**Kick-off: 24-position vacuum manifold for solid phase extraction**

Water and food laboratories clean their samples by drawing them through small cartridges. They want to run 24 at once from the pump and trap they already own. We plan a mid-priced bench unit, 500 a year.

What it must do:
- Take 24 cartridges with Luer tips to ISO 80369-7, each passing up to 10 ml/min. Each position is shut or throttled on its own by a gloved finger, with 15 N or less.
- Work at 60 kPa below atmosphere. The operator sets, reads and releases the vacuum at the unit. The pump's hose has a 6.35 mm bore.
- Deliver each sample into its own 13 mm test tube, in full view. We supply 24 tubes, each taking 8 ml without wetting the outlet. Standard 13 x 100 and 13 x 75 mm tubes must fit too. Outlets reach at least 5 mm into the tubes.
- Send washings, run without tubes, to the trap, leaving no more than 200 ml behind.
- Keep samples off metal and rubber. Everything they wet above the tubes comes off by hand for rinsing. Some labs will fit their own Luer outlet tips instead.
- Let whatever carries the outlets stand on the bench without them touching it.
- Stand water, ethanol, methanol and acetonitrile at 5 to 40 °C.

Limits: 400 mm wide, 220 mm deep and 280 mm high without cartridges; 7.5 kg, since one person moves it.

We are a small labware machining shop. We can pay for small tools where a piece is needed in thousands a year, and for one larger tool at most. One fitter assembles and tests each unit with hand tools.

**Design reasoning**

**Loads and room**

I design for 68 kPa, so that a pump set for 60 can overshoot. On a tank with a 270 x 90 mm seal line, that presses the top down with 0.068 x 270 x 90 = 1.65 kN. The long walls carry the same pressure inward.

1. **Two rows of twelve.** One row of 24 at 20 mm pitch is 460 mm between its end axes, over the 400 allowed. Four rows of six would add two row gaps of 35 mm to the 196 mm depth of this layout, making 266 against 220. At 20 mm pitch a level 13 mm lever clears its neighbour's 11.5 mm boss by 1.25 mm. Rows 35 mm apart leave 17 mm for a finger between one row's levers and the backs of the next row's plugs.

**A tank that can be seen through**

2. **Thick borosilicate glass.** Acetonitrile attacks acrylic, and steel hides the tubes. The tank is 286 x 106 x 162 mm with 16 mm walls. A strip of long wall, built in at its ends, would see 0.068 x 254² / (2 x 16²) = 8.6 MPa. The floor takes a share, and I estimate 4.3 MPa. A strong pump can reach full vacuum, which makes 4.3 x 101/68 = 6.4 MPa. That is only 9% under the 7 MPa I allow, and the estimate leaves out the drilled hole, so the wall isn't proven yet. A 14 mm wall would reach 8.3.

3. **A loose lid, held by the vacuum.** Clamps would add work at every tube change, and 1.65 kN is clamp enough. The lid is 18 mm PP with a foam gasket in a groove. The groove's walls centre it on the rim, with 1.5 mm of play a side for pressed glass. Four 49 mm legs hang outside the glass and carry the lid on the bench.

**A sample path without metal**

4. **Steel ports, lined by the needle.** Each port clamps through the lid with an O-ring and nut. A hollow M6 shank in PP could yield under a knock on the stopcock, so the ports are stainless. The sample never touches them: a PTFE needle, 2 mm outside and 1 mm inside, hangs from a PP hub in the port's top and runs right through. A needle fitted from below would leave the sample in the steel bore. The port still ends in a Luer cone, for labs with their own tips.

5. **Stopcocks that seal without rubber.** A hollow HDPE plug is 0.1 mm larger than its PP barrel on a band 4 mm wide. Both walls are thin enough to give. I estimate 1.5 MPa on the band; with oil at a friction of 0.06 the torque is 1.5 x π x 10.6 x 4 x 0.06 x 5.3 = 64 N mm. The lever opens downward, so opening seats the Luer cones; shutting pulls up on them.

**Tubes of three lengths**

6. **A rack with movable plates.** A fixed rack suits one length only. Here a dimple plate and a tube plate slide on three grooved posts, each held between clips. Grooves are 9.6 mm apart: 8 mm of plate, 1.5 of clip and 0.1 of play. The supplied 110 mm tubes use the lowest setting, 100 mm tubes go one groove up and 75 mm tubes four.

7. **The glass locates the rack, and the rack guides the lid.** The plates clear the walls by 1.7 to 2.4 mm, and the lid has 1.5 on the rim. Taken diagonally, that alone is (2.4 + 1.5) x 1.41 = 5.5 mm, while the supplied tube's flared mouth leaves the needle 5.2 and a plain tube 4.5. So two cups under the lid drop over the outer posts with 0.75 mm of play. Their tapers find each other from 4.5 mm off, and the lid is centred 5 mm before the needles reach even the 75 mm tubes. The plates have 0.3 mm of play on the posts. Shifted opposite ways, they tip a 75 mm tube, held 25.3 mm above the centre of its round end and 68.5 mm long from there, by 0.6 x 68.5 / 25.3 - 0.3 = 1.3 mm at its mouth. With 0.25 mm for the tube in its hole, 0.5 for its lean, 0.5 for posts out of square and 0.4 for the port in its hole and the needle in its bore, a straight needle strays 0.75 + 1.3 + 0.25 + 0.5 + 0.5 + 0.4 = 3.7 mm at most.

**Drawing off air and waste**

8. **One valve low in the front wall.** In the lid, it would drag the hose at every tube change and could not drain the floor. A hollow M10 x 1 stem passes through the glass from inside and pulls a PP valve body against a flat EPDM ring. The ring is squeezed from 3 to 2.4 mm, then the body's spigot lands on the glass. The inlet is a slot in the stem's washer, facing down, 7.5 mm above the floor.

9. **Bleed, gauge and hose on that body.** A knob's cone opens a vent to set or release the vacuum. The bought gauge sits on top behind a 2 mm orifice, which keeps the waste stream off its brass. The hose barb has a 4.5 mm bore.

10. **A notch for the stem.** Its head and washer stand 8 mm into the tank, so the two lower rack plates are cut away 9.5 mm at that corner.

**How 500 a year are made**

- Tank: pressed, annealed, rim ground, hole core-drilled. This takes the one large tool and asks for draft, round corners and even walls.
- Base and lid: milled from PP plate in two set-ups; inside corners suit stock cutters.
- Rack plates: routed from 8 mm PP sheet, dimples sunk with a ball mill.
- Ports, stem, barb: turned from stainless hexagon bar, so the spanner flats come free.
- Legs, posts, cups, knob, washer, valve body: turned from acetal or PP rod; the body's side ports are milled and tapped.
- Stopcock bodies, plugs and hubs (12,000 each) and clips (6,000): injection moulded, with thin walls, and draft on barrel and plug. Sealing band and bore are each held to ±0.05 mm.
- Needles: cut from tube, flared warm in their hubs.
- Test tubes: closed and flared in the flame, then annealed.
- Gasket and wall seal: die-cut from sheet.
- Bought: gauge, tape, feet, O-rings, screws, studs, nuts, plug oil and its dropper bottles.

**Order of assembly**

1. Screw the feet to the base.
2. Fit barb, taped gauge, knob and wall seal to the valve body.
3. Pass the stem and washer out through the glass, slot down. Hold the body gauge up and tighten the stem from inside to 2 N m. Stand the tank in the base.
4. Screw the posts to the rack base, add clips and plates from the bottom up, load the tubes and lower the rack.
5. Fit ports, O-rings, nuts, legs, cups and gasket to the lid.
6. Press needles into hubs, flare them and seat the hubs. Oil the plugs, snap them in, try each stopcock for torque and leaks, and push it on.
7. Set the lid on; leak-test, then proof-test behind a shield.

**Verdict on each target**

- 24 positions, each shut alone: met in layout. A pair at the loose end of its tolerance has no squeeze left, so tightness is to be tested on every stopcock, and one that leaks gets a plug gauged at the large end of the tolerance, which brings back 0.1 mm. Throttling with a lever part way is to be tried. Luer faces to ISO 80369-7: drawn with its 6% taper, 3.97 mm at the tip and 4.3 at the mouth; their tolerances must be set and its leak and pull-off tests run.
- 10 ml/min: the needle costs about 0.4 kPa of the 60 with water, 0.6 with ethanol at 5 °C; met.
- Finger force of 15 N: 75 N mm to start, on an 11 mm arm, is 6.8 N. The tightest pair has twice the interference, so about 13.6 N by estimate; to be tested. A dry plug needs about three times the normal force and misses until it is oiled again, so a dropper bottle of the oil comes with each unit; whether a drop reaches the band with the plug snapped in is to be tried. With one finger alone: missed, since the stopcock can swivel on its cone until a rail holds it.
- 60 kPa: designed for 68; to be proof-tested.
- Set, read and release at the unit: by the knob and a gauge to 100 kPa in steps of 5; how finely the knob sets 60 is to be tested with a lab's pump. 6.35 mm hose: met by 8 mm barbs.
- Tubes in full view: missed in part. The plates hide a band of every tube, gauge and valve hide the lower half of the last front tube and part of the one beside it, and the back row is best seen from behind. Any tube holder hides a band, so I ask the buyer: is this view enough?
- 8 ml: the supplied tube holds 9.3 ml below the needle; met.
- Outlets 5 mm into the tubes: 9.3, 8.9 and 12.7 mm for 110, 100 and 75 mm tubes, and 1.5 less when vented. The depth is met. So is the alignment: with the cups on their posts a straight needle strays 3.7 mm at most, against the 4.5 that a plain tube leaves it. Needles are to be checked for curl.
- 200 ml left: 251 x 71 x 7.5 mm is 134 ml; met.
- No metal or rubber: met with the needles fitted, though a trace of the plug's PFPE oil touches the sample. Missed for labs that fit their own tips, since the port's steel bore is then wetted. They need a second needle hub, pushed up onto the port's cone and gripping a needle cut level with its end, so that their tip sits on PP; whether it goes on by hand and keeps liquid off the steel is to be tested.
- Wetted pieces off by hand, own tips: met with needles fitted, missed with a bare port, which is nutted to the lid and needs that second hub too; the pull is estimated at 15 to 30 N.
- Outlets clear of the bench: 25 mm under the needles; met. A lab's own tips clear it if they end less than 49 mm below the lid.
- The four liquids, 5 to 40 °C: materials chosen for them; to be tested. EPDM rules out hexane and chlorinated solvents.
- Size: 338 x 196 x 245 mm, or 198 deep with the bleed open and 247 high when vented, against 400 x 220 x 280; met.
- Mass: 7.0 kg against 7.5; met.
- Mid price: not costed; to be done before release.
- One larger tool at most: only the tank's mould; met. One fitter with hand tools: a trial build must show it.

Weak spots, all still open:
- There is no relief valve. At full vacuum the glass reaches an estimated 6.4 MPa of the 7 I allow, which a finite-element calculation, with the hole and the free rim, must confirm before the mould is ordered. If it doesn't, the tank needs thicker walls or a relief valve.
- A side knock of about 14 N bends the Luer cone of a stopcock or of the needle hub under it, so both are spare parts. A cartridge on top lengthens the arm, so the rail below has to take such knocks too.
- Stopcock torque falls as the plastics relax, to an estimated 25 N mm after a year, and the seal's squeeze falls with it. Aged pairs must be leak-tested, and the tolerance on band and bore narrowed if they leak.
- A stopcock can swivel on its cone at about the force that turns its plug, so the user has to steady it, and working it with one finger alone is missed. A toothed rail along each row must stop the bodies turning, yet let them lift out; its teeth have to fit the 20 - 13 = 7 mm between barrels and clear the levers.

The model that follows does not have the second hubs and the rails yet. They hold up its release.

design.py (build123d, millimetres) builds the pieces and their assembly, and ends with product, the parts list, where each made piece names the folder of its shop programs. Its other words: bodies: what moves as one, the first standing still; joins: how the copies of a body hold; joints: a tree, each at 0 in the pose drawn; after: joints that move first; holds_by: the pair that keeps a setting, or hand, or load; loose: taken away before the rest moves; stops: copies that meet at the end of a range; order: each copy with the way it comes from, and how far; show: about six seconds of the product at work; comes_out: pulls right out; tube: a soft hose that may be pinched shut; bends: pressed aside as the other moves; in_place: wound, tied or threaded where it sits; yearly: how many are made in a year; spec: the ratings, loads, sizes and flows of such a product; fills: oil, gas, sand, potting or vacuum in a vessel, not drawn; tolerances: datums, sizes and fits that matter, by piece. Part 1 of 2:

FILE: design.py
"""24-position solid phase extraction vacuum manifold."""
from math import radians, tan

from build123d import *


# Ports and tubes stand on one grid
COLUMNS, PITCH, ROW_GAP = 12, 20, 35
EDGE = 1  # chamfer of lid, base and glass rim
BREAK = 0.5  # chamfer of turned pieces
DRAFT, ROOT_R = 1, 0.4  # of moulded plastics

# Luer slip, ISO 80369-7
LUER_TAPER, LUER_TIP, LUER_MOUTH, LUER_LENGTH = 0.06, 3.97, 4.3, 7.6
LUER_IN = 6.3  # wedged 0.05 tight
SOCKET_D, LUG_D, LUG_W, LUG_H = 6.2, 7.8, 3, 1  # outside of a moulded socket, with two lugs for a Luer lock

# Base and feet
BASE_L, BASE_W, BASE_T, BASE_R = 338, 158, 20, 12
POCKET_DEPTH, GLASS_PLAY = 5, 1.5  # takes the chamber; pressed glass strays by 1 per cent
GRIP_W, GRIP_IN, GRIP_DEPTH, GRIP_R = 90, 22, 8, 10  # finger recesses under the ends
FOOT_X, FOOT_Y, FOOT_D, FOOT_FLOOR_D, FOOT_H = 156, 66, 22, 20.5, 7
FOOT_RECESS_D, FOOT_SUNK, FOOT_SEAT, FOOT_HOLE, FOOT_SINK, FOOT_WASHER_D = 22.4, 4, 2.8, 4.3, 9, 10.6
SCREW_D, SCREW_PITCH, SCREW_L, SCREW_HEAD, SCREW_TAP, SCREW_DRILL = 4, 0.7, 12, 3.1, 10.5, 12  # M4

# Chamber, sizes at the rim
CHAMBER_L, CHAMBER_W, CHAMBER_H, CHAMBER_R, HEEL_R = 286, 106, 162, 16, 6
WALL, FLOOR_T, ROOM_R, FLOOR_R = 16, 12, 7, 5  # the long walls carry 6.4 MPa at full vacuum
GLASS_DRAFT = 0.5
VALVE_X, VALVE_UP, GLASS_HOLE = 110, 29, 12.7

# Lid, gasket and legs
LID_L, LID_W, LID_T, LID_R = 320, 126, 18, 8
WAIST_W, WAIST_L, WAIST_RAMP, WAIST_R = 116, 188, 10, 12
GASKET_T, GASKET_SQUEEZE, GASKET_TIGHT = 5, 1.5, 0.6  # closed-cell PE foam of 100 kg/m3, squeezed as at the rated vacuum
GROOVE_DEPTH = 7  # holds the gasket and centres the lid on the rim
CHANNEL_W, CHANNEL_DEPTH = 17, 8  # hides the nuts
PORT_HOLE, GLAND_D, GLAND_DEPTH = 6.2, 10, 1.2
LEG_X, LEG_Y, LEG_D, LEG_L = 151, 53, 10, 49
STUD_D, STUD_PITCH, STUD_IN, STUD_TAP, STUD_DRILL = 5, 0.8, 10, 11.5, 13  # M5, half in the leg and half in the lid

# Port, needle hub and needle
PORT_AF, PORT_HEX, PORT_BOSS_D, PORT_H, PORT_STUB = 13, 4, 9.5, 8.5, 9
PORT_D, PORT_PITCH, PORT_THREAD, PORT_BORE, PORT_SOCKET = 6, 1, 10, 2.4, 8  # M6
NUT_AF, NUT_HEX, NUT_COLLAR_D, NUT_H, CORD = 10, 5.2, 9.4, 7, 1.5  # lock nut and O-rings
HUB_H, HUB_FLANGE_D, HUB_FLANGE, HUB_CONE = 8.4, 9, 1.8, 8
NEEDLE_D, NEEDLE_BORE, NEEDLE_L, NEEDLE_SEAT, NEEDLE_LEAD = 2, 1, 52, 1.9, 2.4
FLARE_H, FLARE_SLOPE = HUB_H - LUER_LENGTH, 1.5  # keeps the needle in its hub

# Stopcock, from the plug's axis
BARREL_D, BARREL_L, INLET_H, NECK_D, NECK_L, OUTLET_L = 13, 11, 17.5, 5.6, 11, 10
PLUG_D, PLUG_TAPER, WAY_D, FUNNEL, END_PLAY = 10.7, 0.02, 2, 2.5, 0.15
BAND_W, PLUG_TIGHT, MOUTH_D = 4, 0.1, 11  # the plug bears on one oiled band between two thin walls that give
SEAL_TOL = 0.05  # plus or minus, on the band and on the barrel's bore
CATCH_D, CATCH_W, PLUG_NECK_D, BEAD_D, BEAD_LAND, BEAD_L = 9.85, 1, 9.6, 10.5, 0.6, 1.8  # snap
STOPS_AT, STOP_ANGLE, STOP_H, COCK_TURN = (20, 200), 50, 2.3, 90  # two lugs in notches of the barrel, away from the neighbours' levers
BOSS_D, BOSS_OUT, HOLLOW_D, LEVER_L, LEVER_T, LEVER_R = 11.5, 10.5, 6.5, 13, 3.6, 3
TAIL_HOLLOW_D, BRIDGE_W, WEB_AT, WEB = 8, 3.8, 3, 1  # the plug is hollow under its band; a bridge carries the way across

# Rack and tubes
RACK_L, RACK_W, RACK_T, RACK_R = 248, 68, 8, 6  # the glass walls locate the plates, and the cups bring the needles over the tubes
CUT_X, CUT_DEPTH = 74, 9.5  # deeper than the valve stem's head stands out, so it passes even with the rack against the wall
RACK_LEAD = 4  # chamfer under the rack base: leads it in and clears the floor's fillet
TUBE_D, TUBE_L, TUBE_WALL, TUBE_RIM_D, TUBE_FLARE = 13, 110, 1, 14.4, 2
TUBE_HOLE = 13.5  # also takes standard 13 x 100 tubes
DIMPLE_R, DIMPLE_DEPTH, FINGER_D, FINGER_X = 8, 3, 18, 40
POST_X, POST_Y, POST_D, POST_L, POST_HOLE = 100, 4, 10, 130, 10.6
CUP_D, CUP_BORE, CUP_L, CUP_FLOOR, CUP_LEAD, POST_LEAD = 14, 11.5, 30, 3.5, 0.75, 3  # cups under the lid drop over the outer posts
POST_SCREW_L, POST_SCREW_HEAD, KEY_AF, POST_SCREW_SUNK = 16, 8.96, 2.5, 0.3  # M4, its head clear of the glass
POST_SCREW_HOLE, POST_TAP, POST_DRILL = 4.5, 9.5, 11
SLOTS, SLOT_FIRST, SLOT_PITCH, SLOT_W, SLOT_D = 11, 7.5, 9.6, 2, 7.5  # clip grooves, all below the cups
DIMPLE_SLOT, SHELF_SLOT = 0, 7  # the groove under each plate
CLIP_D, CLIP_ARM, CLIP_BORE, CLIP_T, CLIP_MOUTH, CLIP_LEAD = 18, 2.4, 7.3, 1.5, 6.2, 20
CLIP_TAB_L, CLIP_TAB_W = 13.5, 3.6

# Valve, along its axis from the wall seal outward
VALVE_D, VALVE_L, FITTING_AT = 32, 53, 25
SPOT_D, GAUGE_SPOT, BARB_SPOT = 16, 1, 1.5  # flat seats for gauge and barb
SEAL_D, SEAL_T, SEAL_SQUEEZE = 33, 3, 0.6
SEAL_BORE, SPIGOT_D, SPIGOT_H = 26, 25.5, SEAL_T - SEAL_SQUEEZE  # 400 N squeeze the ring until the spigot lands on the glass
LARGE_D, SMALL_D, FINE = 10, 8, 1  # M10 x 1 on the stem, M8 x 1 on knob and barb
STEM_L, STEM_THREAD, STEM_BORE, HEAD_AF, HEAD_H = 40.5, 22, 4.5, 19, 3.5  # a banjo bolt, tightened to 2 N m with a ring spanner
GALLERY_D, GALLERY_L, INLET_D, INLET_AT = 7.5, 6, 4.2, 2.5  # its neck leads the flow round to the cross hole, however it ends up turned
WASHER_D, WASHER_T, WASHER_BORE, DRAIN_W = 19, 4.5, 10.2, 5  # set with its slot down, to draw off waste
SLEEVE_D, SLEEVE_L = 12.4, 14  # keeps the steel off the glass
VALVE_TAP, VALVE_DRILL, VALVE_ROOM = 19.5, 21, 28
SEAT_AT, SEAT_D, SEAT_MOUTH, SEAT_ANGLE, VENT_D, VENT_AT = 31.5, 4, 6, 60, 3, 33.1
BLEED_TAP_AT, GUIDE_D, GUIDE_AT = 33, 9.1, 45.5
PIPE_D, PIPE_PITCH, GAUGE_IN, GAUGE_CLEAR = 9.73, 0.907, 6.5, 1.5  # R1/8 in Rp1/8, ISO 7-1: the taper wedges on its tape, and the square stands clear so that the dial can be faced
GAUGE_TAP, GAUGE_DRILL, ORIFICE_D = 8, 9.5, 2  # the port's floor keeps the waste stream off the brass
TAPE_T, TAPE_H = 0.3, 1  # three turns of PTFE tape; only what stands above the port is drawn
BARB_IN, BARB_TAP, BARB_DRILL, BARB_GLAND_D, BARB_RELIEF_D, BARB_RUN_OUT = 11, 16, 17.5, 11.7, 8.5, 2
KNOB_D, KNOB_H, KNOB_GAP, KNOB_TURNS = 24, 9, 1, 2
SHANK_D, SHANK_L, RING_AT, RING_W, KNOB_RING = 8.8, 6.5, 3.5, 2, 6.5  # the ring only brakes the knob
KNOB_THREAD, PIN_D, PIN_TIP_D = 13, 6.4, 3
BARB_AF, BARB_HEX, BARB_TAIL, BARB_BORE = 13, 9, 20, 4.5
BARBS, BARB_PITCH, BARB_D, BARB_ROOT, BARB_BACK = 4, 4, 8, 7, 0.7  # for hose of 6.35 bore

# Vacuum gauge, bought
GAUGE_D, GAUGE_DEPTH, GAUGE_BACK, GAUGE_UP, GAUGE_AF, GAUGE_BORE = 40, 26, 9, 24, 11, 3
BEZEL_W, BEZEL_H, DIAL_SUNK, DIAL_T, GAUGE_SWEEP = 2.5, 6, 5, 0.5, 270
DIAL_SCREW_D, DIAL_SCREWS, POINTER = 3.5, [(-3.5, -11), (3.5, -11)], [(-1.2, -7), (1.2, -7), (0.2, 15), (-0.2, 15)]
RATED_BAR = 0.68

# Heights and places
BASE_Z = FOOT_H - FOOT_SUNK
CHAMBER_Z = BASE_Z + BASE_T - POCKET_DEPTH
FLOOR_Z = CHAMBER_Z + FLOOR_T
GASKET_Z = CHAMBER_Z + CHAMBER_H - GASKET_SQUEEZE
LID_Z = GASKET_Z + GASKET_T - GROOVE_DEPTH
PORT_Z = LID_Z + LID_T
NUT_Z = LID_Z + CHANNEL_DEPTH
HUB_Z = PORT_Z + PORT_H - LUER_IN + HUB_CONE
COCK_Z = HUB_Z + HUB_H - LUER_IN + OUTLET_L + NECK_L
POST_Z = FLOOR_Z + RACK_T
DIMPLE_Z, SHELF_Z = (POST_Z + SLOT_FIRST + CLIP_T + n * SLOT_PITCH for n in (DIMPLE_SLOT, SHELF_SLOT))
TUBE_Z = DIMPLE_Z + RACK_T - DIMPLE_DEPTH
BARB_TIP = BARB_HEX + BARB_TAIL
KNOB_THREAD_END = SHANK_L + KNOB_THREAD
LEAN = tan(radians(GLASS_DRAFT))
SEAT_SLOPE, HEX_SLOPE = 2 * tan(radians(SEAT_ANGLE / 2)), 2 * tan(radians(60))  # on the diameter
KNOB_SEAT = SEAT_AT - VALVE_L - KNOB_GAP  # where the seat's mouth lies on the shut knob
PIN_CONE, PIN_TIP = (KNOB_SEAT + (d - SEAT_MOUTH) / SEAT_SLOPE for d in (PIN_D, PIN_TIP_D))
GRID = [((i - (COLUMNS - 1) / 2) * PITCH, side * ROW_GAP / 2) for side in (-1, 1) for i in range(COLUMNS)]
POSTS = [(-POST_X, POST_Y), (0, -POST_Y), (POST_X, POST_Y)]
CUPS = POSTS[::2]  # over the outer posts
FEET, LEGS = ([(i * x, j * y) for j in (-1, 1) for i in (-1, 1)] for x, y in ((FOOT_X, FOOT_Y), (LEG_X, LEG_Y)))
FORWARD, DOWN = Rot(90, 0, 0), Rot(180, 0, 0)  # turn z toward the user, and toward the bench
IN_WALL = Pos(VALVE_X, (CHAMBER_H - VALVE_UP) * LEAN - CHAMBER_W / 2, VALVE_UP) * Rot(90 + GLASS_DRAFT, 0, 0)
ON_WALL = Pos(0, 0, CHAMBER_Z) * IN_WALL
ON_SEAL = ON_WALL * Pos(0, 0, SEAL_T - SEAL_SQUEEZE)
GAUGE_PORT = Pos(0, VALVE_D / 2 - GAUGE_SPOT, FITTING_AT) * Rot(-90, 0, 0)
BARB_PORT = Pos(VALVE_D / 2 - BARB_SPOT, 0, FITTING_AT) * Rot(0, 90, 0)
ON_WASHER, ON_KNOB = ON_WALL * Pos(0, 0, -WALL - WASHER_T), ON_SEAL * Pos(0, 0, VALVE_L + KNOB_GAP)
ON_GAUGE, ON_BARB = ON_SEAL * GAUGE_PORT * Pos(0, 0, GAUGE_CLEAR), ON_SEAL * BARB_PORT
DIAL = Plane((0, GAUGE_BACK - GAUGE_DEPTH + DIAL_SUNK, GAUGE_UP), (1, 0, 0), (0, -1, 0))
CUT = Mode.SUBTRACT


def rod(d, z0, z1, mode=Mode.ADD):
    """A cylinder on the z axis of the piece being built."""
    with Locations((0, 0, (z0 + z1) / 2)):
        Cylinder(d / 2, abs(z1 - z0), mode=mode)


def taper(d0, z0, z1, slope, mode=Mode.ADD):
    """A cone of diameter d0 at z0 that grows by slope a mm toward z1."""
    ends = [d0 / 2, (d0 + slope * abs(z1 - z0)) / 2]
    with Locations((0, 0, (z0 + z1) / 2)):
        Cone(*(ends if z1 > z0 else ends[::-1]), abs(z1 - z0), mode=mode)


def drafted(d0, z0, z1, mode=Mode.ADD):
    """A moulded round that narrows from z0 toward z1."""
    taper(d0, z0, z1, -2 * tan(radians(DRAFT)), mode)


def ends(part, which):
    """The edges at the lowest (0) or highest (-1) end."""
    return part.edges().group_by(Axis.Z)[which]


def tapped(d, pitch, tap, drill):
    """A blind tapped hole from z = 0 up."""
    rod(d, 0, tap, CUT)
    rod(d - pitch, 0, drill, CUT)


def six_sides(af):
    with BuildSketch() as outline:
        RegularPolygon(af / 2, 6, major_radius=False)
    return outline.sketch


def hexagon(af, height):
    """Hexagon bar with its upper corners turned off at 30 degrees."""
    with BuildPart() as bar:
        extrude(six_sides(af), height)
        taper(af - BREAK, height, 0, HEX_SLOPE, Mode.INTERSECT)
    return bar.part


def rim_outline(grow):
    """The chamber's outside at the rim, grown all round."""
    with BuildSketch() as outline:
        RectangleRounded(CHAMBER_L + 2 * grow, CHAMBER_W + 2 * grow, CHAMBER_R + grow)
    return outline.sketch


def room_outline(grow):
    """The chamber's inside at the rim, grown all round."""
    with BuildSketch() as outline:
        RectangleRounded(CHAMBER_L + 2 * (grow - WALL), CHAMBER_W + 2 * (grow - WALL), ROOM_R + grow)
    return outline.sketch


def rim_band(grow):
    """The rim's face, wider by grow on each side."""
    return rim_outline(grow) - room_outline(-grow)


def lock_lugs(top):
    """The two lugs at the mouth of a Luer socket."""
    with BuildPart() as lugs:
        rod(LUG_D, top - LUG_H, top)
        Box(2 * LUG_D, LUG_W, 4 * top, mode=Mode.INTERSECT)
    return lugs.part


def lid_outline():
    with BuildSketch() as outline:
        RectangleRounded(LID_L, LID_W, LID_R)
        ear = WAIST_L / 2 + WAIST_RAMP
        for side in (-1, 1):
            Polygon(*[(side * x, side * y / 2) for x, y in ((-WAIST_L / 2, WAIST_W), (WAIST_L / 2, WAIST_W), (ear, LID_W), (-ear, LID_W))], align=None, mode=CUT)
        fillet([v for v in outline.vertices() if abs(v.X) < ear + 1], WAIST_R)
    return outline.sketch


def rack_outline(cut_away):
    with BuildSketch() as outline:
        Rectangle(RACK_L, RACK_W)
        if cut_away:
            Polygon((CUT_X - CUT_DEPTH, -RACK_W / 2), (RACK_L / 2, -RACK_W / 2), (RACK_L / 2, CUT_DEPTH - RACK_W / 2), (CUT_X, CUT_DEPTH - RACK_W / 2), align=None, mode=CUT)
        fillet(outline.vertices(), RACK_R)
    return outline.sketch


def make_base():
    with BuildPart() as base:
        with BuildSketch():
            RectangleRounded(BASE_L, BASE_W, BASE_R)
        extrude(amount=BASE_T)
        chamfer(ends(base, 0) + ends(base, -1), EDGE)
        extrude(Pos(0, 0, BASE_T) * rim_outline(GLASS_PLAY - CHAMBER_H * LEAN), -POCKET_DEPTH, mode=CUT)
        with BuildSketch():
            with GridLocations(BASE_L, 0, 2, 1):
                RectangleRounded(2 * GRIP_IN, GRIP_W, GRIP_R)
        extrude(amount=GRIP_DEPTH, mode=CUT)
        with Locations(*FEET):
            rod(FOOT_RECESS_D, 0, FOOT_SUNK, CUT)
            tapped(SCREW_D, SCREW_PITCH, FOOT_SUNK + SCREW_TAP, FOOT_SUNK + SCREW_DRILL)
    return base.part


def make_foot():
    with BuildPart() as foot:
        taper(FOOT_D, 0, -FOOT_H, (FOOT_FLOOR_D - FOOT_D) / FOOT_H)
        fillet(ends(foot, 0), 1)
        rod(FOOT_HOLE, 0, -FOOT_H, CUT)
        rod(FOOT_SINK, -FOOT_SEAT, -FOOT_H, CUT)
        rod(FOOT_WASHER_D, -FOOT_SEAT, 1 - FOOT_SEAT, CUT)
    return foot.part


def make_foot_washer():
    with BuildPart() as washer:
        rod(FOOT_WASHER_D, -FOOT_SEAT, 1 - FOOT_SEAT)
        rod(FOOT_HOLE, 0, -FOOT_H, CUT)
    return washer.part


def make_foot_screw():
    with BuildPart() as screw:
        rod(2 * SCREW_D, 0, SCREW_HEAD)
        fillet(ends(screw, -1), 1.5)
        rod(SCREW_D, 0, -SCREW_L)
        with BuildSketch(Plane.XY.offset(SCREW_HEAD)):
            Rectangle(SCREW_D, 1)
            Rectangle(1, SCREW_D)
        extrude(amount=-2, mode=CUT)
    return screw.part


def glass_block(outline, depth, round_r):
    """The chamber's outside or its room: drafted from the rim down, with a rounded bottom edge."""
    with BuildPart() as block:
        extrude(Pos(0, 0, CHAMBER_H) * outline, depth, dir=(0, 0, -1), taper=GLASS_DRAFT)
        fillet(ends(block, 0), round_r)
    return block.part


def make_chamber():
    with BuildPart() as chamber:
        add(glass_block(rim_outline(0), CHAMBER_H, HEEL_R))
        add(glass_block(room_outline(0), CHAMBER_H - FLOOR_T, FLOOR_R), mode=CUT)
        chamfer(ends(chamber, -1), EDGE)
        with Locations(IN_WALL):
            rod(GLASS_HOLE, 1, -WALL - 1, CUT)
    return chamber.part


def make_gasket():
    with BuildPart() as gasket:
        extrude(rim_band(GLASS_PLAY + GASKET_TIGHT), GASKET_T)
    return gasket.part


def make_lid():
    with BuildPart() as lid:
        extrude(lid_outline(), LID_T)
        chamfer(ends(lid, 0) + ends(lid, -1), EDGE)
        extrude(rim_band(GLASS_PLAY), GROOVE_DEPTH, mode=CUT)
        with BuildSketch():
            with GridLocations(0, ROW_GAP, 1, 2):
                SlotCenterToCenter((COLUMNS - 1) * PITCH, CHANNEL_W)
        extrude(amount=CHANNEL_DEPTH, mode=CUT)
        with Locations(*GRID):
            rod(PORT_HOLE, 0, LID_T, CUT)
            rod(GLAND_D, LID_T - GLAND_DEPTH, LID_T, CUT)
        with Locations(*LEGS):
            tapped(STUD_D, STUD_PITCH, STUD_TAP, STUD_DRILL)
        with Locations(*CUPS):
            tapped(SCREW_D, SCREW_PITCH, SCREW_TAP, SCREW_DRILL)
    return lid.part


def make_leg():
    with BuildPart() as leg:
        rod(LEG_D, 0, LEG_L)
        chamfer(ends(leg, -1), BREAK)
        tapped(STUD_D, STUD_PITCH, STUD_TAP, STUD_DRILL)
    return leg.part


def make_leg_stud():
    with BuildPart() as stud:
        rod(STUD_D, 0, -2 * STUD_IN)
    return stud.part


def make_guide_cup():
    with BuildPart() as cup:
        rod(CUP_D, 0, CUP_L)
        rod(CUP_BORE, CUP_FLOOR, CUP_L, CUT)
        taper(CUP_BORE, CUP_L - CUP_LEAD, CUP_L, 2, CUT)  # leads the post in
        rod(POST_SCREW_HOLE, 0, CUP_FLOOR, CUT)
        taper(POST_SCREW_HEAD + 2 * POST_SCREW_SUNK, CUP_FLOOR, 0, -2, CUT)
    return cup.part


def make_port():
    with BuildPart() as port:
        add(hexagon(PORT_AF, PORT_HEX))
        rod(PORT_BOSS_D, PORT_HEX, PORT_H)
        rod(PORT_D, 0, -LID_T)
        chamfer(ends(port, 0) + ends(port, -1), BREAK)
        taper(LUER_TIP, -LID_T - PORT_STUB, -LID_T, LUER_TAPER)  # Luer male
        taper(LUER_MOUTH, PORT_H, PORT_H - PORT_SOCKET, -LUER_TAPER, CUT)  # Luer female
        rod(PORT_BORE, PORT_H, -LID_T - PORT_STUB, CUT)
    return port.part


def make_nut():
    with BuildPart() as nut:
        extrude(six_sides(NUT_AF), NUT_HEX)
        rod(NUT_COLLAR_D, 0, NUT_H)
        rod(PORT_D, 0, NUT_H, CUT)
    return nut.part


def make_o_ring(bore):
    with BuildPart() as ring:
        Torus((bore + CORD) / 2, CORD / 2)
    return ring.part


def make_needle_hub():
    with BuildPart() as hub:
        rod(HUB_FLANGE_D, 0, HUB_FLANGE)
        rod(SOCKET_D, 0, HUB_H)
        taper(LUER_TIP, -HUB_CONE, 0, LUER_TAPER)  # Luer male
        fillet([e for e in hub.edges().filter_by(GeomType.CIRCLE) if LUER_MOUTH < 2 * e.radius < HUB_FLANGE_D and e.arc_center.Z < HUB_H / 2], ROOT_R)
        add(lock_lugs(HUB_H))
        taper(LUER_MOUTH, HUB_H, HUB_H - LUER_LENGTH, -LUER_TAPER, CUT)  # Luer female
        rod(NEEDLE_SEAT, -HUB_CONE, 0, CUT)
        taper(NEEDLE_LEAD, -HUB_CONE, 1 - HUB_CONE, NEEDLE_SEAT - NEEDLE_LEAD, CUT)  # leads the needle in
        taper(NEEDLE_SEAT, 0, FLARE_H, FLARE_SLOPE, CUT)
    return hub.part


def make_needle():
    with BuildPart() as needle:
        for d, mode in ((NEEDLE_D, Mode.ADD), (NEEDLE_BORE, CUT)):
            rod(d, 0, -NEEDLE_L, mode)
            taper(d, 0, FLARE_H, FLARE_SLOPE, mode)
    return needle.part


def sector(d, start, angle, z0, z1):
    """A slice of a disc, for the stopcock's stop."""
    with BuildPart() as slice_:
        with Locations(Location((0, 0, z0), (0, 0, start))):
            Cylinder(d / 2, z1 - z0, arc_size=angle, align=None)
    return slice_.part


def make_stopcock_body():
    end, floor, floor_d = BARREL_L / 2, INLET_H - LUER_LENGTH, LUER_MOUTH - LUER_TAPER * LUER_LENGTH
    with BuildPart() as body:
        rod(SOCKET_D, 0, INLET_H)
        add(lock_lugs(INLET_H))
        rod(NECK_D, 0, -NECK_L)
        taper(LUER_TIP, -NECK_L - OUTLET_L, -NECK_L, LUER_TAPER)  # Luer male
        fillet([e for e in body.edges().filter_by(GeomType.CIRCLE) if LUER_MOUTH < 2 * e.radius < NECK_D], ROOT_R)  # the cone's root
        with Locations(FORWARD):
            drafted(BARREL_D, 0, end)
            drafted(BARREL_D, 0, -end)
            taper(PLUG_D, end, CATCH_W - end, -PLUG_TAPER, CUT)
            drafted(MOUTH_D, end, BAND_W / 2, CUT)
            rod(CATCH_D, -end, end, CUT)
            for at in STOPS_AT:
                add(sector(2 * BARREL_D, at, COCK_TURN + STOP_ANGLE, end - STOP_H, end), mode=CUT)
        taper(LUER_MOUTH, INLET_H, floor, -LUER_TAPER, CUT)  # Luer female, for the cartridge
        taper(floor_d, floor, floor - FUNNEL, (WAY_D - floor_d) / FUNNEL, CUT)  # drains the socket
        rod(WAY_D, 0, INLET_H, CUT)
        taper(WAY_D, 0, -NECK_L - OUTLET_L, PLUG_TAPER, CUT)
    return body.part


def make_stopcock_plug():
    shoulder = BARREL_L / 2 + END_PLAY
    tail = -shoulder - BEAD_L
    band = PLUG_D + PLUG_TIGHT - (BARREL_L + BAND_W) / 2 * PLUG_TAPER
    cone = BARREL_L / 2 - CATCH_W - END_PLAY - BAND_W / 2
    with BuildPart() as plug:
        with BuildSketch(Plane.XY.offset(shoulder)) as lever:
            Circle(BOSS_D / 2)
            with Locations((-LEVER_L / 2, 0)):
                SlotOverall(LEVER_L, LEVER_T)
            fillet([v for v in lever.vertices() if -BOSS_D / 2 < v.X < 0], LEVER_R)
        extrude(amount=BOSS_OUT - shoulder, taper=DRAFT)
        for at in STOPS_AT:
            add(sector(BARREL_D, at, STOP_ANGLE, shoulder - STOP_H, shoulder))
        taper(band, -BAND_W / 2, shoulder, PLUG_TAPER)  # the sealing band
        taper(band, -BAND_W / 2, -BAND_W / 2 - cone, (PLUG_NECK_D - band) / cone)  # its lead-in
        rod(PLUG_NECK_D, 0, -shoulder)
        rod(BEAD_D, -shoulder, -shoulder - BEAD_LAND)
        taper(BEAD_D, -shoulder - BEAD_LAND, tail, -2 * tan(radians(20)))  # lead-in
        drafted(HOLLOW_D, BOSS_OUT, WEB_AT + WEB, CUT)
        drafted(TAIL_HOLLOW_D, tail, WEB_AT, CUT)
        fillet([e for e in plug.edges().filter_by(GeomType.CIRCLE) if 0 < e.arc_center.Z < shoulder and 2 * e.radius < TAIL_HOLLOW_D], ROOT_R)  # the hollows' floors
        with BuildSketch(Plane.YZ):  # the bridge: round about the way, drafted up to the web
            Circle(BRIDGE_W / 2)
            root = BRIDGE_W / 2 + WEB_AT * tan(radians(DRAFT))
            Polygon((-BRIDGE_W / 2, 0), (BRIDGE_W / 2, 0), (root, WEB_AT), (-root, WEB_AT), align=None)
        extrude(amount=TAIL_HOLLOW_D / 2, both=True)
        Cylinder(WAY_D / 2, BARREL_D, rotation=(0, 90, 0), mode=CUT)  # in line with the lever
    return plug.part


def make_rack_base():
    with BuildPart() as plate:
        extrude(rack_outline(True), RACK_T)
        chamfer(ends(plate, 0), RACK_LEAD)
        with Locations(*POSTS):
            Hole(POST_SCREW_HOLE / 2)
            taper(POST_SCREW_HEAD + 2 * POST_SCREW_SUNK, 0, SCREW_D, -2, CUT)
    return plate.part


def make_dimple_plate():
    with BuildPart() as plate:
        extrude(rack_outline(True), RACK_T)
        with Locations(*POSTS):
            Hole(POST_HOLE / 2)
        with Locations(*[(x, y, RACK_T - DIMPLE_DEPTH + DIMPLE_R) for x, y in GRID]):
            Sphere(DIMPLE_R, mode=CUT)
    return plate.part


def make_tube_plate():
    with BuildPart() as plate:
        extrude(rack_outline(False), RACK_T)
        with Locations(*POSTS):
            Hole(POST_HOLE / 2)
        with GridLocations(2 * FINGER_X, 0, 2, 1):
            Hole(FINGER_D / 2)
        with Locations(*GRID):
            Hole(TUBE_HOLE / 2)
        chamfer([e for e in ends(plate, -1).filter_by(GeomType.CIRCLE) if e.is_closed], BREAK)
    return plate.part


def make_post():
    with BuildPart() as post:
        rod(POST_D, 0, POST_L)
        chamfer(ends(post, -1), POST_LEAD)
        with Locations(*[(0, 0, SLOT_FIRST + n * SLOT_PITCH) for n in range(SLOTS)]):
            rod(POST_D, 0, SLOT_W, CUT)
            rod(SLOT_D, 0, SLOT_W)
        tapped(SCREW_D, SCREW_PITCH, POST_TAP, POST_DRILL)
    return post.part


def make_post_screw(length=POST_SCREW_L):
    with BuildPart() as screw:
        taper(POST_SCREW_HEAD, 0, (SCREW_D - POST_SCREW_HEAD) / 2, -2)
        rod(SCREW_D, 0, -length)
        extrude(six_sides(KEY_AF), -2, mode=CUT)
    return screw.part


def make_clip():
    throat = (CLIP_BORE**2 - CLIP_MOUTH**2) ** 0.5 / 2 + BREAK
    flare = CLIP_MOUTH / 2 + (CLIP_D - throat) * tan(radians(CLIP_LEAD))
    with BuildPart() as clip:
        with BuildSketch() as outline:
            Circle(CLIP_D / 2)
            with BuildSketch(mode=CUT):  # leaves two spring arms, each with a jaw
                Circle(CLIP_D / 2 - CLIP_ARM)
                Rectangle(CLIP_D, CLIP_D, align=(Align.MIN, Align.CENTER), mode=Mode.INTERSECT)
            with Locations((CLIP_TAB_L / 2, 0)):
                RectangleRounded(CLIP_TAB_L, CLIP_TAB_W, 1)
            fillet([v for v in outline.vertices() if abs(v.center().length - CLIP_D / 2 + CLIP_ARM) < 0.01], 2 * ROOT_R)
            Circle(CLIP_BORE / 2, mode=CUT)
            jaw = [(0, CLIP_MOUTH / 2), (-throat, CLIP_MOUTH / 2), (-CLIP_D, flare)]
            Polygon(*jaw, *[(x, -y) for x, y in jaw[::-1]], align=None, mode=CUT)
            fillet(outline.vertices().group_by(Axis.X)[0], ROOT_R)
        extrude(amount=CLIP_T)
    return clip.part


def make_test_tube():
    with BuildPart() as tube:
        for wall, mode in ((0, Mode.ADD), (TUBE_WALL, CUT)):
            with Locations((0, 0, TUBE_D / 2)):
                Sphere(TUBE_D / 2 - wall, arc_size2=0, align=None, mode=mode)
            rod(TUBE_D - 2 * wall, TUBE_D / 2, TUBE_L - TUBE_FLARE, mode)
            taper(TUBE_D - 2 * wall, TUBE_L - TUBE_FLARE, TUBE_L, (TUBE_RIM_D - TUBE_D) / TUBE_FLARE, mode)
    return tube.part


def make_valve_stem():
    with BuildPart() as stem:
        add(DOWN * hexagon(HEAD_AF, HEAD_H))
        rod(GALLERY_D, 0, GALLERY_L)
        rod(LARGE_D, GALLERY_L, STEM_L)
        chamfer(ends(stem, -1), BREAK)
        rod(STEM_BORE, 0, STEM_L, CUT)
        with Locations(Pos(0, 0, INLET_AT) * FORWARD):
            rod(INLET_D, 0, GALLERY_D, CUT)
    return stem.part


def make_stem_washer():
    with BuildPart() as washer:
        rod(WASHER_D, 0, WASHER_T)
        rod(SLEEVE_D, WASHER_T, WASHER_T + SLEEVE_L)  # lies in the glass
        chamfer(ends(washer, -1), BREAK)
        rod(WASHER_BORE, 0, WASHER_T + SLEEVE_L, CUT)
        Box(DRAIN_W, WASHER_D, WASHER_T, align=(Align.CENTER, Align.MAX, Align.MIN), mode=CUT)  # head and glass close its sides
    return washer.part


def make_wall_seal():
    with BuildPart() as seal:
        rod(SEAL_D, 0, SEAL_T)
        rod(SEAL_BORE, 0, SEAL_T, CUT)
    return seal.part


def make_valve_body():
    with BuildPart() as body:
        rod(VALVE_D, 0, VALVE_L)
        chamfer(ends(body, 0) + ends(body, -1), BREAK)
        rod(SPIGOT_D, 0, -SPIGOT_H)
        rod(LARGE_D, -SPIGOT_H, VALVE_TAP, CUT)
        rod(LARGE_D - FINE, 0, VALVE_DRILL, CUT)
        rod(SMALL_D - FINE, 0, VALVE_ROOM, CUT)
        rod(SEAT_D, 0, VALVE_L, CUT)
        taper(SEAT_MOUTH, SEAT_AT, SEAT_AT - 2, -SEAT_SLOPE, CUT)
        rod(SMALL_D - FINE, SEAT_AT, VALVE_L, CUT)
        rod(SMALL_D, BLEED_TAP_AT, VALVE_L, CUT)
        rod(GUIDE_D, GUIDE_AT, VALVE_L, CUT)
        taper(GUIDE_D, VALVE_L - BREAK, VALVE_L, 1, CUT)  # lead-in for the O-ring
        with Locations(GAUGE_PORT * DOWN):
            rod(SPOT_D, 0, -GAUGE_SPOT, CUT)
            tapped(PIPE_D, PIPE_PITCH, GAUGE_TAP, GAUGE_DRILL)
            rod(ORIFICE_D, 0, VALVE_D / 2 - GAUGE_SPOT, CUT)
        with Locations(BARB_PORT * DOWN):
            rod(SPOT_D, 0, -BARB_SPOT, CUT)
            rod(BARB_GLAND_D, 0, GLAND_DEPTH, CUT)
            rod(BARB_RELIEF_D, 0, BARB_RUN_OUT + BREAK, CUT)
            tapped(SMALL_D, FINE, BARB_TAP, BARB_DRILL)
        with Locations(Pos(0, 0, VENT_AT) * FORWARD):
            rod(VENT_D, 0, VALVE_D, CUT)  # room air comes in underneath
    return body.part


def make_bleed_knob():
    with BuildPart() as knob:
        rod(KNOB_D, 0, KNOB_H)
        chamfer(knob.edges().filter_by(GeomType.CIRCLE), BREAK)
        rod(SHANK_D, 0, -RING_AT)
        rod(KNOB_RING, -RING_AT, -RING_AT - RING_W)
        rod(SHANK_D, -RING_AT - RING_W, -SHANK_L)
        rod(SMALL_D, -SHANK_L, -KNOB_THREAD_END)
        chamfer(ends(knob, 0), BREAK)
        rod(PIN_D, -KNOB_THREAD_END, PIN_CONE)
        taper(PIN_D, PIN_CONE, PIN_TIP, -SEAT_SLOPE)
    return knob.part


def make_hose_barb():
    with BuildPart() as barb:
        add(hexagon(BARB_AF, BARB_HEX))
        rod(SMALL_D, -BARB_IN, 0)
        chamfer(ends(barb, 0), BREAK)
        rod(BARB_D, 0, BARB_TIP - BARBS * BARB_PITCH + BARB_BACK)
        for n in range(BARBS):
            root = BARB_TIP - n * BARB_PITCH
            taper(BARB_ROOT, root, root - BARB_PITCH + BARB_BACK, (BARB_D - BARB_ROOT) / (BARB_PITCH - BARB_BACK))
            if n:
                taper(BARB_ROOT, root, root + BARB_BACK, (BARB_D - BARB_ROOT) / BARB_BACK)
        rod(BARB_BORE, -BARB_IN, BARB_TIP, CUT)
    return barb.part


def make_gauge_stem():
    with BuildPart() as stem:
        with BuildSketch():
            Rectangle(GAUGE_AF, GAUGE_AF)
        extrude(amount=GAUGE_UP)
        with Locations(DIAL):
            rod(GAUGE_D - 2, 0, -GAUGE_DEPTH, CUT)
        rod(PIPE_D, 0, -GAUGE_CLEAR - GAUGE_IN)
        chamfer(ends(stem, 0), BREAK)
        rod(GAUGE_BORE, 2, -GAUGE_CLEAR - GAUGE_IN, CUT)
    return stem.part


def make_thread_tape():
    with BuildPart() as tape:
        rod(PIPE_D + 2 * TAPE_T, 0, TAPE_H)
        rod(PIPE_D, 0, TAPE_H, CUT)
    return tape.part


def make_gauge_case():
    with BuildPart() as case:
        with Locations(DIAL):
            rod(GAUGE_D - 2, DIAL_SUNK - GAUGE_DEPTH, 0)
            rod(GAUGE_D, DIAL_SUNK - BEZEL_H, DIAL_SUNK)
        fillet(case.edges().group_by(Axis.Y)[0] + case.edges().group_by(Axis.Y)[-1], 1.5)
        with Locations(DIAL):
            rod(GAUGE_D - 2 * BEZEL_W, 0, DIAL_SUNK, CUT)
    return case.part


def make_gauge_dial():
    radius = GAUGE_D / 2 - BEZEL_W
    with BuildPart() as dial:
        with BuildSketch(DIAL):
            Circle(radius)
            for count, length in ((21, 2), (6, 3.5)):  # ticks of 0.005 and 0.02 MPa
                with PolarLocations(radius - 1.5 - length / 2, count, 90 - GAUGE_SWEEP / 2, GAUGE_SWEEP, endpoint=True):
                    Rectangle(length, 0.4, mode=CUT)
        extrude(amount=DIAL_T)
        with Locations(DIAL), Locations(*DIAL_SCREWS):
            rod(DIAL_SCREW_D, DIAL_T, 2 * DIAL_T)
    return dial.part


def make_gauge_pointer():
    with BuildPart() as pointer:
        with BuildSketch(DIAL.offset(3 * DIAL_T)):
            Circle(2)
            Polygon(*POINTER, align=None, rotation=-GAUGE_SWEEP / 2)
        extrude(amount=DIAL_T)
        with Locations(DIAL):
            rod(1.5, DIAL_T, 3 * DIAL_T)
    return pointer.part


def make_gauge_window():
    with BuildPart() as window:
        with Locations(DIAL):
            rod(GAUGE_D - 2 * BEZEL_W, DIAL_SUNK - 1.5, DIAL_SUNK - 0.5)
    return window.part

if __name__ == "__main__":
    foot, foot_washer, screw, leg, post, clip = make_foot(), make_foot_washer(), make_foot_screw(), make_leg(), make_post(), make_clip()
    port, ring, nut, hub, needle = make_port(), make_o_ring(PORT_D), make_nut(), make_needle_hub(), make_needle()
    cock, plug, tube, stud, post_screw = make_stopcock_body(), make_stopcock_plug(), make_test_tube(), make_leg_stud(), make_post_screw()
    cup, cup_screw = make_guide_cup(), make_post_screw(SCREW_L)
    clip_levels = [z - CLIP_T + rise for z in (DIMPLE_Z, SHELF_Z) for rise in (0, SLOT_PITCH)]
    assembly = Compound(children=[
        Pos(0, 0, BASE_Z) * make_base(),  # Base-1
        *[Pos(x, y, FOOT_H) * foot for x, y in FEET],  # Foot
        *[Pos(x, y, FOOT_H) * foot_washer for x, y in FEET],  # Foot washer
        *[Pos(x, y, FOOT_H - FOOT_SEAT) * DOWN * screw for x, y in FEET],  # Foot screw
        Pos(0, 0, CHAMBER_Z) * make_chamber(),  # Chamber-1
        ON_WASHER * make_valve_stem(),  # Valve stem-1
        ON_WASHER * make_stem_washer(),  # Stem washer-1
        ON_WALL * Pos(0, 0, -SEAL_SQUEEZE / 2) * make_wall_seal(),  # Wall seal-1
        ON_SEAL * make_valve_body(),  # Valve body-1
        ON_KNOB * make_bleed_knob(),  # Bleed knob-1
        ON_KNOB * Pos(0, 0, -RING_AT - RING_W / 2) * make_o_ring(KNOB_RING),  # Knob O-ring-1
        ON_BARB * make_hose_barb(),  # Hose barb-1
        ON_BARB * Pos(0, 0, -GLAND_DEPTH / 2) * make_o_ring(SMALL_D),  # Barb O-ring-1
        ON_SEAL * GAUGE_PORT * make_thread_tape(),  # Thread tape-1
        ON_GAUGE * make_gauge_stem(),  # Gauge stem-1
        ON_GAUGE * make_gauge_case(),  # Gauge case-1
        ON_GAUGE * make_gauge_dial(),  # Gauge dial-1
        ON_GAUGE * make_gauge_pointer(),  # Gauge pointer-1
        ON_GAUGE * make_gauge_window(),  # Gauge window-1
        Pos(0, 0, FLOOR_Z) * make_rack_base(),  # Rack base-1
        *[Pos(x, y, POST_Z) * post for x, y in POSTS],  # Post
        *[Pos(x, y, FLOOR_Z + POST_SCREW_SUNK) * DOWN * post_screw for x, y in POSTS],  # Post screw
        Pos(0, 0, DIMPLE_Z) * make_dimple_plate(),  # Dimple plate-1
        Pos(0, 0, SHELF_Z) * make_tube_plate(),  # Tube plate-1
        *[Pos(x, y, z) * Rot(0, 0, 180 * (x > 0)) * clip for z in clip_levels for x, y in POSTS],  # Clip
        *[Pos(x, y, TUBE_Z) * tube for x, y in GRID],  # Test tube
        Pos(0, 0, LID_Z) * make_lid(),  # Lid-1
        Pos(0, 0, GASKET_Z) * make_gasket(),  # Lid gasket-1
        *[Pos(x, y, LID_Z) * DOWN * leg for x, y in LEGS],  # Leg
        *[Pos(x, y, LID_Z + STUD_IN) * stud for x, y in LEGS],  # Leg stud
        *[Pos(x, y, LID_Z) * DOWN * cup for x, y in CUPS],  # Guide cup
        *[Pos(x, y, LID_Z - CUP_FLOOR + POST_SCREW_SUNK) * DOWN * cup_screw for x, y in CUPS],  # Cup screw
        *[Pos(x, y, PORT_Z) * port for x, y in GRID],  # Port
        *[Pos(x, y, PORT_Z - GLAND_DEPTH / 2) * ring for x, y in GRID],  # Port O-ring
        *[Pos(x, y, NUT_Z) * DOWN * nut for x, y in GRID],  # Port nut
        *[Pos(x, y, HUB_Z) * hub for x, y in GRID],  # Needle hub
        *[Pos(x, y, HUB_Z) * needle for x, y in GRID],  # Needle
        *[Pos(x, y, COCK_Z) * cock for x, y in GRID],  # Stopcock body
        *[Pos(x, y, COCK_Z) * FORWARD * plug for x, y in GRID],  # Stopcock plug
    ])


def made(name, material, finish, **more):
    return {name: {"folder": name.lower().replace(" ", "_"), "material": material, "finish": finish, **more}}


def thread(male, d, pitch, start, end, place=Location()):
    return {"male": male, "d": d, "pitch": pitch, "from": point(place, start), "to": point(place, end)}


def point(place, z=0, x=0, y=0):
    return [round(v, 3) for v in (place * Pos(x, y, z)).position]


def way(place, z=1, x=0, y=0):
    return [round(v, 5) for v in (place * Pos(x, y, z)).position - place.position]


def copies(name, count=len(GRID), first=1):
    return [f"{name}-{n}" for n in range(first, count + 1)]


def put(names, direction, travel):
    return {"put": names, "from": direction, "travel": travel}


def act(name, joint, grip, at, hold, by, curve):
    return {"act": name, "joint": joint, "from": curve[0][0], "to": curve[-1][0], "grip": grip, "at": at, "hold": hold, "by": by, "curve": curve, "source": "worked"}


UP, UNDER, OUT, INWARD = [0, 0, 1], [0, 0, -1], way(ON_WALL), way(ON_WALL, -1)
PLACES = list(enumerate(GRID, 1))
GAUGE = "vacuum gauge Y-40, -0.1 to 0 MPa, R1/8 taper thread below, chrome case"
FOOT = "rubber foot 22 x 7 with moulded-in washer, screw hole M4"
WHITE, BLACK, STEEL = "white plastic", "black plastic", "stainless steel"
COCKS_OPEN, COCKS_SHUT = ({f"stopcock {n}": angle for n, _ in PLACES} for angle in (COCK_TURN, 0))
LID_LIFT, RACK_LIFT, TUBE_LIFT, COCK_PULL, CLIP_PULL, KNOB_OFF = 250, 152, 75, 12, 13, KNOB_THREAD + 1
TOP_CLIP = "Clip-10"
CLIPS_SET = [copy for copy in copies("Clip", 12) if copy != TOP_CLIP]
CLIP_TAB = [POSTS[0][0] + CLIP_TAB_L, POSTS[0][1], SHELF_Z + SLOT_PITCH - CLIP_T / 2]
BORE_AT_WAY = PLUG_D - BARREL_L / 2 * PLUG_TAPER
LUER_WEDGE = LUER_IN - (LUER_MOUTH - LUER_TIP) / LUER_TAPER  # from first touch to seated
BY_KNOB = "bleed", "Bleed knob-1", point(ON_KNOB, KNOB_H / 2), "Valve body-1", [["Knob O-ring-1", "Valve body-1"], ["Bleed knob-1", "Valve body-1"]]
BY_LEVER = ("stopcock 1", "Stopcock plug-1", point(Pos(*GRID[0], COCK_Z) * FORWARD, BOSS_OUT - 2, 2 - LEVER_L), "Stopcock body-1",
            [["Stopcock plug-1", "Stopcock body-1"], "film of oil"])

product = {
    "name": "24-position SPE vacuum manifold",
    "yearly": 500,
    "pieces": {
        **made("Base", "PP", WHITE),
        "Foot": {"bought": FOOT, "material": "rubber", "finish": "black rubber", "grams": 2.6},
        "Foot washer": {"bought": FOOT, "material": "zinc steel", "finish": "zinc steel", "grams": 0.6},
        "Foot screw": {"bought": "ISO7045 M4x12", "material": "stainless steel 304", "finish": STEEL},
        **made("Chamber", "borosilicate glass 3.3", "clear"),
        **made("Valve stem", "stainless steel 316", STEEL, threads=[thread(True, LARGE_D, FINE, STEM_L, STEM_L - STEM_THREAD)]),
        **made("Stem washer", "PP", WHITE),
        **made("Wall seal", "rubber EPDM", "black rubber"),
        **made("Valve body", "PP", WHITE, threads=[
            thread(False, LARGE_D, FINE, -SPIGOT_H, VALVE_TAP), thread(False, SMALL_D, FINE, GUIDE_AT, BLEED_TAP_AT),
            thread(False, PIPE_D, PIPE_PITCH, 0, -GAUGE_TAP, GAUGE_PORT), thread(False, SMALL_D, FINE, -BARB_RUN_OUT - BREAK, -BARB_TAP, BARB_PORT)]),
        **made("Bleed knob", "acetal (POM)", BLACK, threads=[thread(True, SMALL_D, FINE, -KNOB_THREAD_END, -SHANK_L - FINE)]),
        "Knob O-ring": {"bought": "ORING 6.5x1.5", "material": "rubber EPDM"},
        **made("Hose barb", "stainless steel 316", STEEL, threads=[thread(True, SMALL_D, FINE, -BARB_IN, -BARB_RUN_OUT)]),
        "Barb O-ring": {"bought": "ORING 8x1.5", "material": "rubber EPDM"},
        "Thread tape": {"bought": "PTFE thread seal tape 0.1 thick, three turns", "material": "PTFE", "finish": WHITE, "grams": 0.1},
        "Gauge stem": {"bought": GAUGE, "material": "brass", "finish": "brass", "grams": 12, "threads": [thread(True, PIPE_D, PIPE_PITCH, 0, -GAUGE_CLEAR - GAUGE_IN)]},
        "Gauge case": {"bought": GAUGE, "material": "mild steel S235", "finish": "chrome", "grams": 45},  # with tube and movement
        "Gauge dial": {"bought": GAUGE, "material": "aluminium", "finish": "white paint", "grams": 1.5},
        "Gauge pointer": {"bought": GAUGE, "material": "aluminium", "finish": "black paint", "grams": 0.15},
        "Gauge window": {"bought": GAUGE, "material": "acrylic", "finish": "clear", "grams": 1.2},
        **made("Rack base", "PP", WHITE),
        **made("Post", "acetal (POM)", WHITE),
        "Post screw": {"bought": "ISO10642 M4x16", "material": "stainless steel 316", "finish": STEEL},
        **made("Dimple plate", "PP", WHITE),
        **made("Tube plate", "PP", WHITE),
        **made("Clip", "acetal (POM)", WHITE, flexible=True),
        **made("Test tube", "borosilicate glass 3.3", "clear"),
        **made("Lid", "PP", WHITE),
        **made("Lid gasket", "foam", "white foam"),  # closed-cell polyethylene
        **made("Leg", "acetal (POM)", BLACK),
        "Leg stud": {"bought": "ROD M5x20", "material": "stainless steel 316", "finish": STEEL},
        **made("Guide cup", "acetal (POM)", WHITE),
        "Cup screw": {"bought": "ISO10642 M4x12", "material": "stainless steel 316", "finish": STEEL},
        **made("Port", "stainless steel 316", STEEL, threads=[thread(True, PORT_D, PORT_PITCH, -LID_T, PORT_THREAD - LID_T)]),
        "Port O-ring": {"bought": "ORING 6x1.5", "material": "rubber EPDM"},
        "Port nut": {"bought": "ISO7040 M6", "material": "stainless steel 316", "finish": STEEL},
        **made("Needle hub", "PP medical", "clear"),
        **made("Needle", "PTFE", WHITE, set=True),
        **made("Stopcock body", "PP medical", "clear"),
        **made("Stopcock plug", "HDPE", WHITE),
    },
    "bodies": {
        "chamber": ["Base-1", "Chamber-1"],
        "lid": ["Lid-1", "Lid gasket-1", *copies("Leg", 4), *copies("Leg stud", 4), *copies("Guide cup", 2), *copies("Cup screw", 2), *copies("Stopcock body", first=2),
                *[copy for name in ("Port", "Port O-ring", "Port nut", "Needle hub", "Needle") for copy in copies(name)]],
        "stopcock": ["Stopcock body-1"],
        **{f"plug {n}": [f"Stopcock plug-{n}"] for n, _ in PLACES},
        "rack": ["Rack base-1", "Dimple plate-1", "Tube plate-1", *copies("Post", 3), *copies("Post screw", 3), *CLIPS_SET, *copies("Test tube", first=2)],
        "clip": [TOP_CLIP],
        "tube": ["Test tube-1"],
        "knob": ["Bleed knob-1", "Knob O-ring-1"],
        "pointer": ["Gauge pointer-1"],
    },
    "joins": [
        ["Chamber-1", "Base-1", "rests"],
        ["Lid gasket-1", "Lid-1", "press"],
        *[[f"Clip-{n + 1}", f"Post-{n % len(POSTS) + 1}", "snap"] for n in range(12)],
        *[[copy, "Dimple plate-1", "rests"] for copy in copies("Test tube", first=2)],
        *[[f"Stopcock plug-{n}", f"Stopcock body-{n}", "snap"] for n, _ in PLACES],
        *[[f"Needle-{n}", f"Needle hub-{n}", "stake"] for n, _ in PLACES],  # pressed in, then flared
        # Hubs and stopcocks are not pressed for good: their Luer cones wedge by hand and pull off
        *[[f"Needle hub-{n}", f"Port-{n}", "press"] for n, _ in PLACES],
        *[[f"Stopcock body-{n}", f"Needle hub-{n}", "press"] for n, _ in PLACES[1:]],
    ],
    "joints": [
        {"name": "lid", "type": "slide", "on": "chamber", "moves": "lid", "at": [0, 0, LID_Z], "axis": UP, "range": [0, LID_LIFT], "loose": True},
        {"name": "rack", "type": "slide", "on": "chamber", "moves": "rack", "at": [0, 0, FLOOR_Z], "axis": UP, "range": [0, RACK_LIFT],
         "loose": True, "after": {"lid": LID_LIFT}},
        {"name": "tube", "type": "slide", "on": "rack", "moves": "tube", "at": [*GRID[0], TUBE_Z], "axis": UP, "range": [0, TUBE_LIFT],
         "loose": True, "after": {"lid": LID_LIFT}},
        # Clips are moved with the rack out and empty; the plates then slide to any groove
        {"name": "clip", "type": "slide", "on": "rack", "moves": "clip", "at": CLIP_TAB, "axis": [1, 0, 0], "range": [0, CLIP_PULL],
         "loose": True, "after": {"lid": LID_LIFT}, "holds_by": [TOP_CLIP, "Post-1"]},
        {"name": "luer", "type": "slide", "on": "lid", "moves": "stopcock", "at": [*GRID[0], HUB_Z + HUB_H], "axis": UP, "range": [0, COCK_PULL],
         "loose": True, "holds_by": ["Stopcock body-1", "Needle hub-1"]},
        # A lever opens downward, so the finger seats the Luer cones and bends them least
        *[{"name": f"stopcock {n}", "type": "hinge", "on": "lid" if n > 1 else "stopcock", "moves": f"plug {n}", "at": [x, y, COCK_Z], "axis": [0, -1, 0],
           "range": [0, COCK_TURN], "holds_by": [f"Stopcock plug-{n}", f"Stopcock body-{n}"]} for n, (x, y) in PLACES],
        {"name": "bleed", "type": "screw", "on": "chamber", "moves": "knob", "at": point(ON_KNOB), "axis": OUT, "pitch": FINE,
         "range": [0, 360 * KNOB_OFF], "comes_out": True, "holds_by": ["Knob O-ring-1", "Valve body-1"]},
        {"name": "gauge", "type": "hinge", "on": "chamber", "moves": "pointer", "at": point(ON_GAUGE * DIAL.location), "axis": OUT,
         "range": [0, GAUGE_SWEEP], "holds_by": "load"},
    ],
    "bends": [[TOP_CLIP, "Post-1"]],
    "stops": [
        *[{"joint": f"stopcock {n}", "at": at, "between": [f"Stopcock plug-{n}", f"Stopcock body-{n}"]} for n, _ in PLACES for at in (0, COCK_TURN)],
        {"joint": "bleed", "at": 0, "between": ["Bleed knob-1", "Valve body-1"]},
    ],
    "order": [
        {"put": ["Base-1"]},
        *[put([f"Foot-{n}", f"Foot washer-{n}"], UNDER, 10) for n in range(1, 5)],
        put(copies("Foot screw", 4), UNDER, 20),
        {"group": "tank", "steps": [
            {"put": ["Chamber-1"]},
            {"group": "stem", "steps": [{"put": ["Valve stem-1"]}, put(["Stem washer-1"], OUT, STEM_L + 5)]},
            {"put": ["@stem"], "path": [way(ON_WALL, -STEM_L), [0, 0, CHAMBER_H]]},
            {"group": "valve", "steps": [  # held gauge up against the wall while the stem is screwed in from inside
                {"put": ["Valve body-1"]},
                put(["Barb O-ring-1"], [1, 0, 0], 10),
                put(["Hose barb-1"], [1, 0, 0], 15),
                {"group": "gauge", "steps": [
                    {"put": [f"Gauge {part}-1" for part in ("stem", "case", "dial", "pointer", "window")]},
                    {"put": ["Thread tape-1"], "in_place": "wound"}]},
                put(["@gauge"], way(ON_GAUGE), 15),
                {"group": "knob", "steps": [{"put": ["Bleed knob-1"]}, put(["Knob O-ring-1"], INWARD, 25)]},
                put(["@knob"], OUT, 30),
                put(["Wall seal-1"], INWARD, 10)]},
            put(["@valve"], OUT, 25)]},
        put(["@tank"], UP, 20),
        {"group": "rack", "steps": [
            {"put": ["Rack base-1"]},
            put(copies("Post", 3), UP, 15),
            put(copies("Post screw", 3), UNDER, 20),
            *[step for first, plate in ((1, "Dimple plate-1"), (7, "Tube plate-1")) for step in (
                put(copies("Clip", first + 1, first), [1, 0, 0], 15), put([f"Clip-{first + 2}"], [-1, 0, 0], 15),
                put([plate], UP, POST_L),
                put(copies("Clip", first + 4, first + 3), [1, 0, 0], 15), put([f"Clip-{first + 5}"], [-1, 0, 0], 15))],
            put(copies("Test tube"), UP, 120)]},
        put(["@rack"], UP, 160),
        {"group": "lid", "steps": [
            {"put": ["Lid-1"]},
            put(copies("Port O-ring"), UP, 10),
            put(copies("Port"), UP, 35),
            put(copies("Port nut"), UNDER, 20),
            put(copies("Leg stud", 4), UNDER, 15),
            put(copies("Leg", 4), UNDER, 15),
            put(copies("Guide cup", 2), UNDER, 15),
            put(copies("Cup screw", 2), UNDER, 45),
            put(["Lid gasket-1"], UNDER, 60),
            *[step for n, _ in PLACES for step in (
                {"group": f"needle {n}", "steps": [{"put": [f"Needle hub-{n}"]}, put([f"Needle-{n}"], UNDER, 12)]},
                put([f"@needle {n}"], UP, 60))],
            *[step for n, _ in PLACES for step in (  # each plug is dipped in solvent-proof PFPE oil, snapped in, and tried for torque and leaks
                {"group": f"stopcock {n}", "steps": [{"put": [f"Stopcock body-{n}"]}, put([f"Stopcock plug-{n}"], [0, -1, 0], 20)]},
                put([f"@stopcock {n}"], UP, 45))]]},
        put(["@lid"], UP, 60),  # drawn as vacuum pulls it down; vented, it lies 1.5 higher
    ],
    "show": [
        {"move": {"gauge": GAUGE_SWEEP * 0.5}, "seconds": 1},
        {"move": COCKS_OPEN, "seconds": 1.2},
        {"move": COCKS_SHUT, "seconds": 1},
        {"move": {"bleed": 360 * KNOB_TURNS, "gauge": 0}, "seconds": 1.3},
        {"move": {"lid": 130}, "seconds": 1},
        {"move": {"rack": 90}, "seconds": 1},
    ],
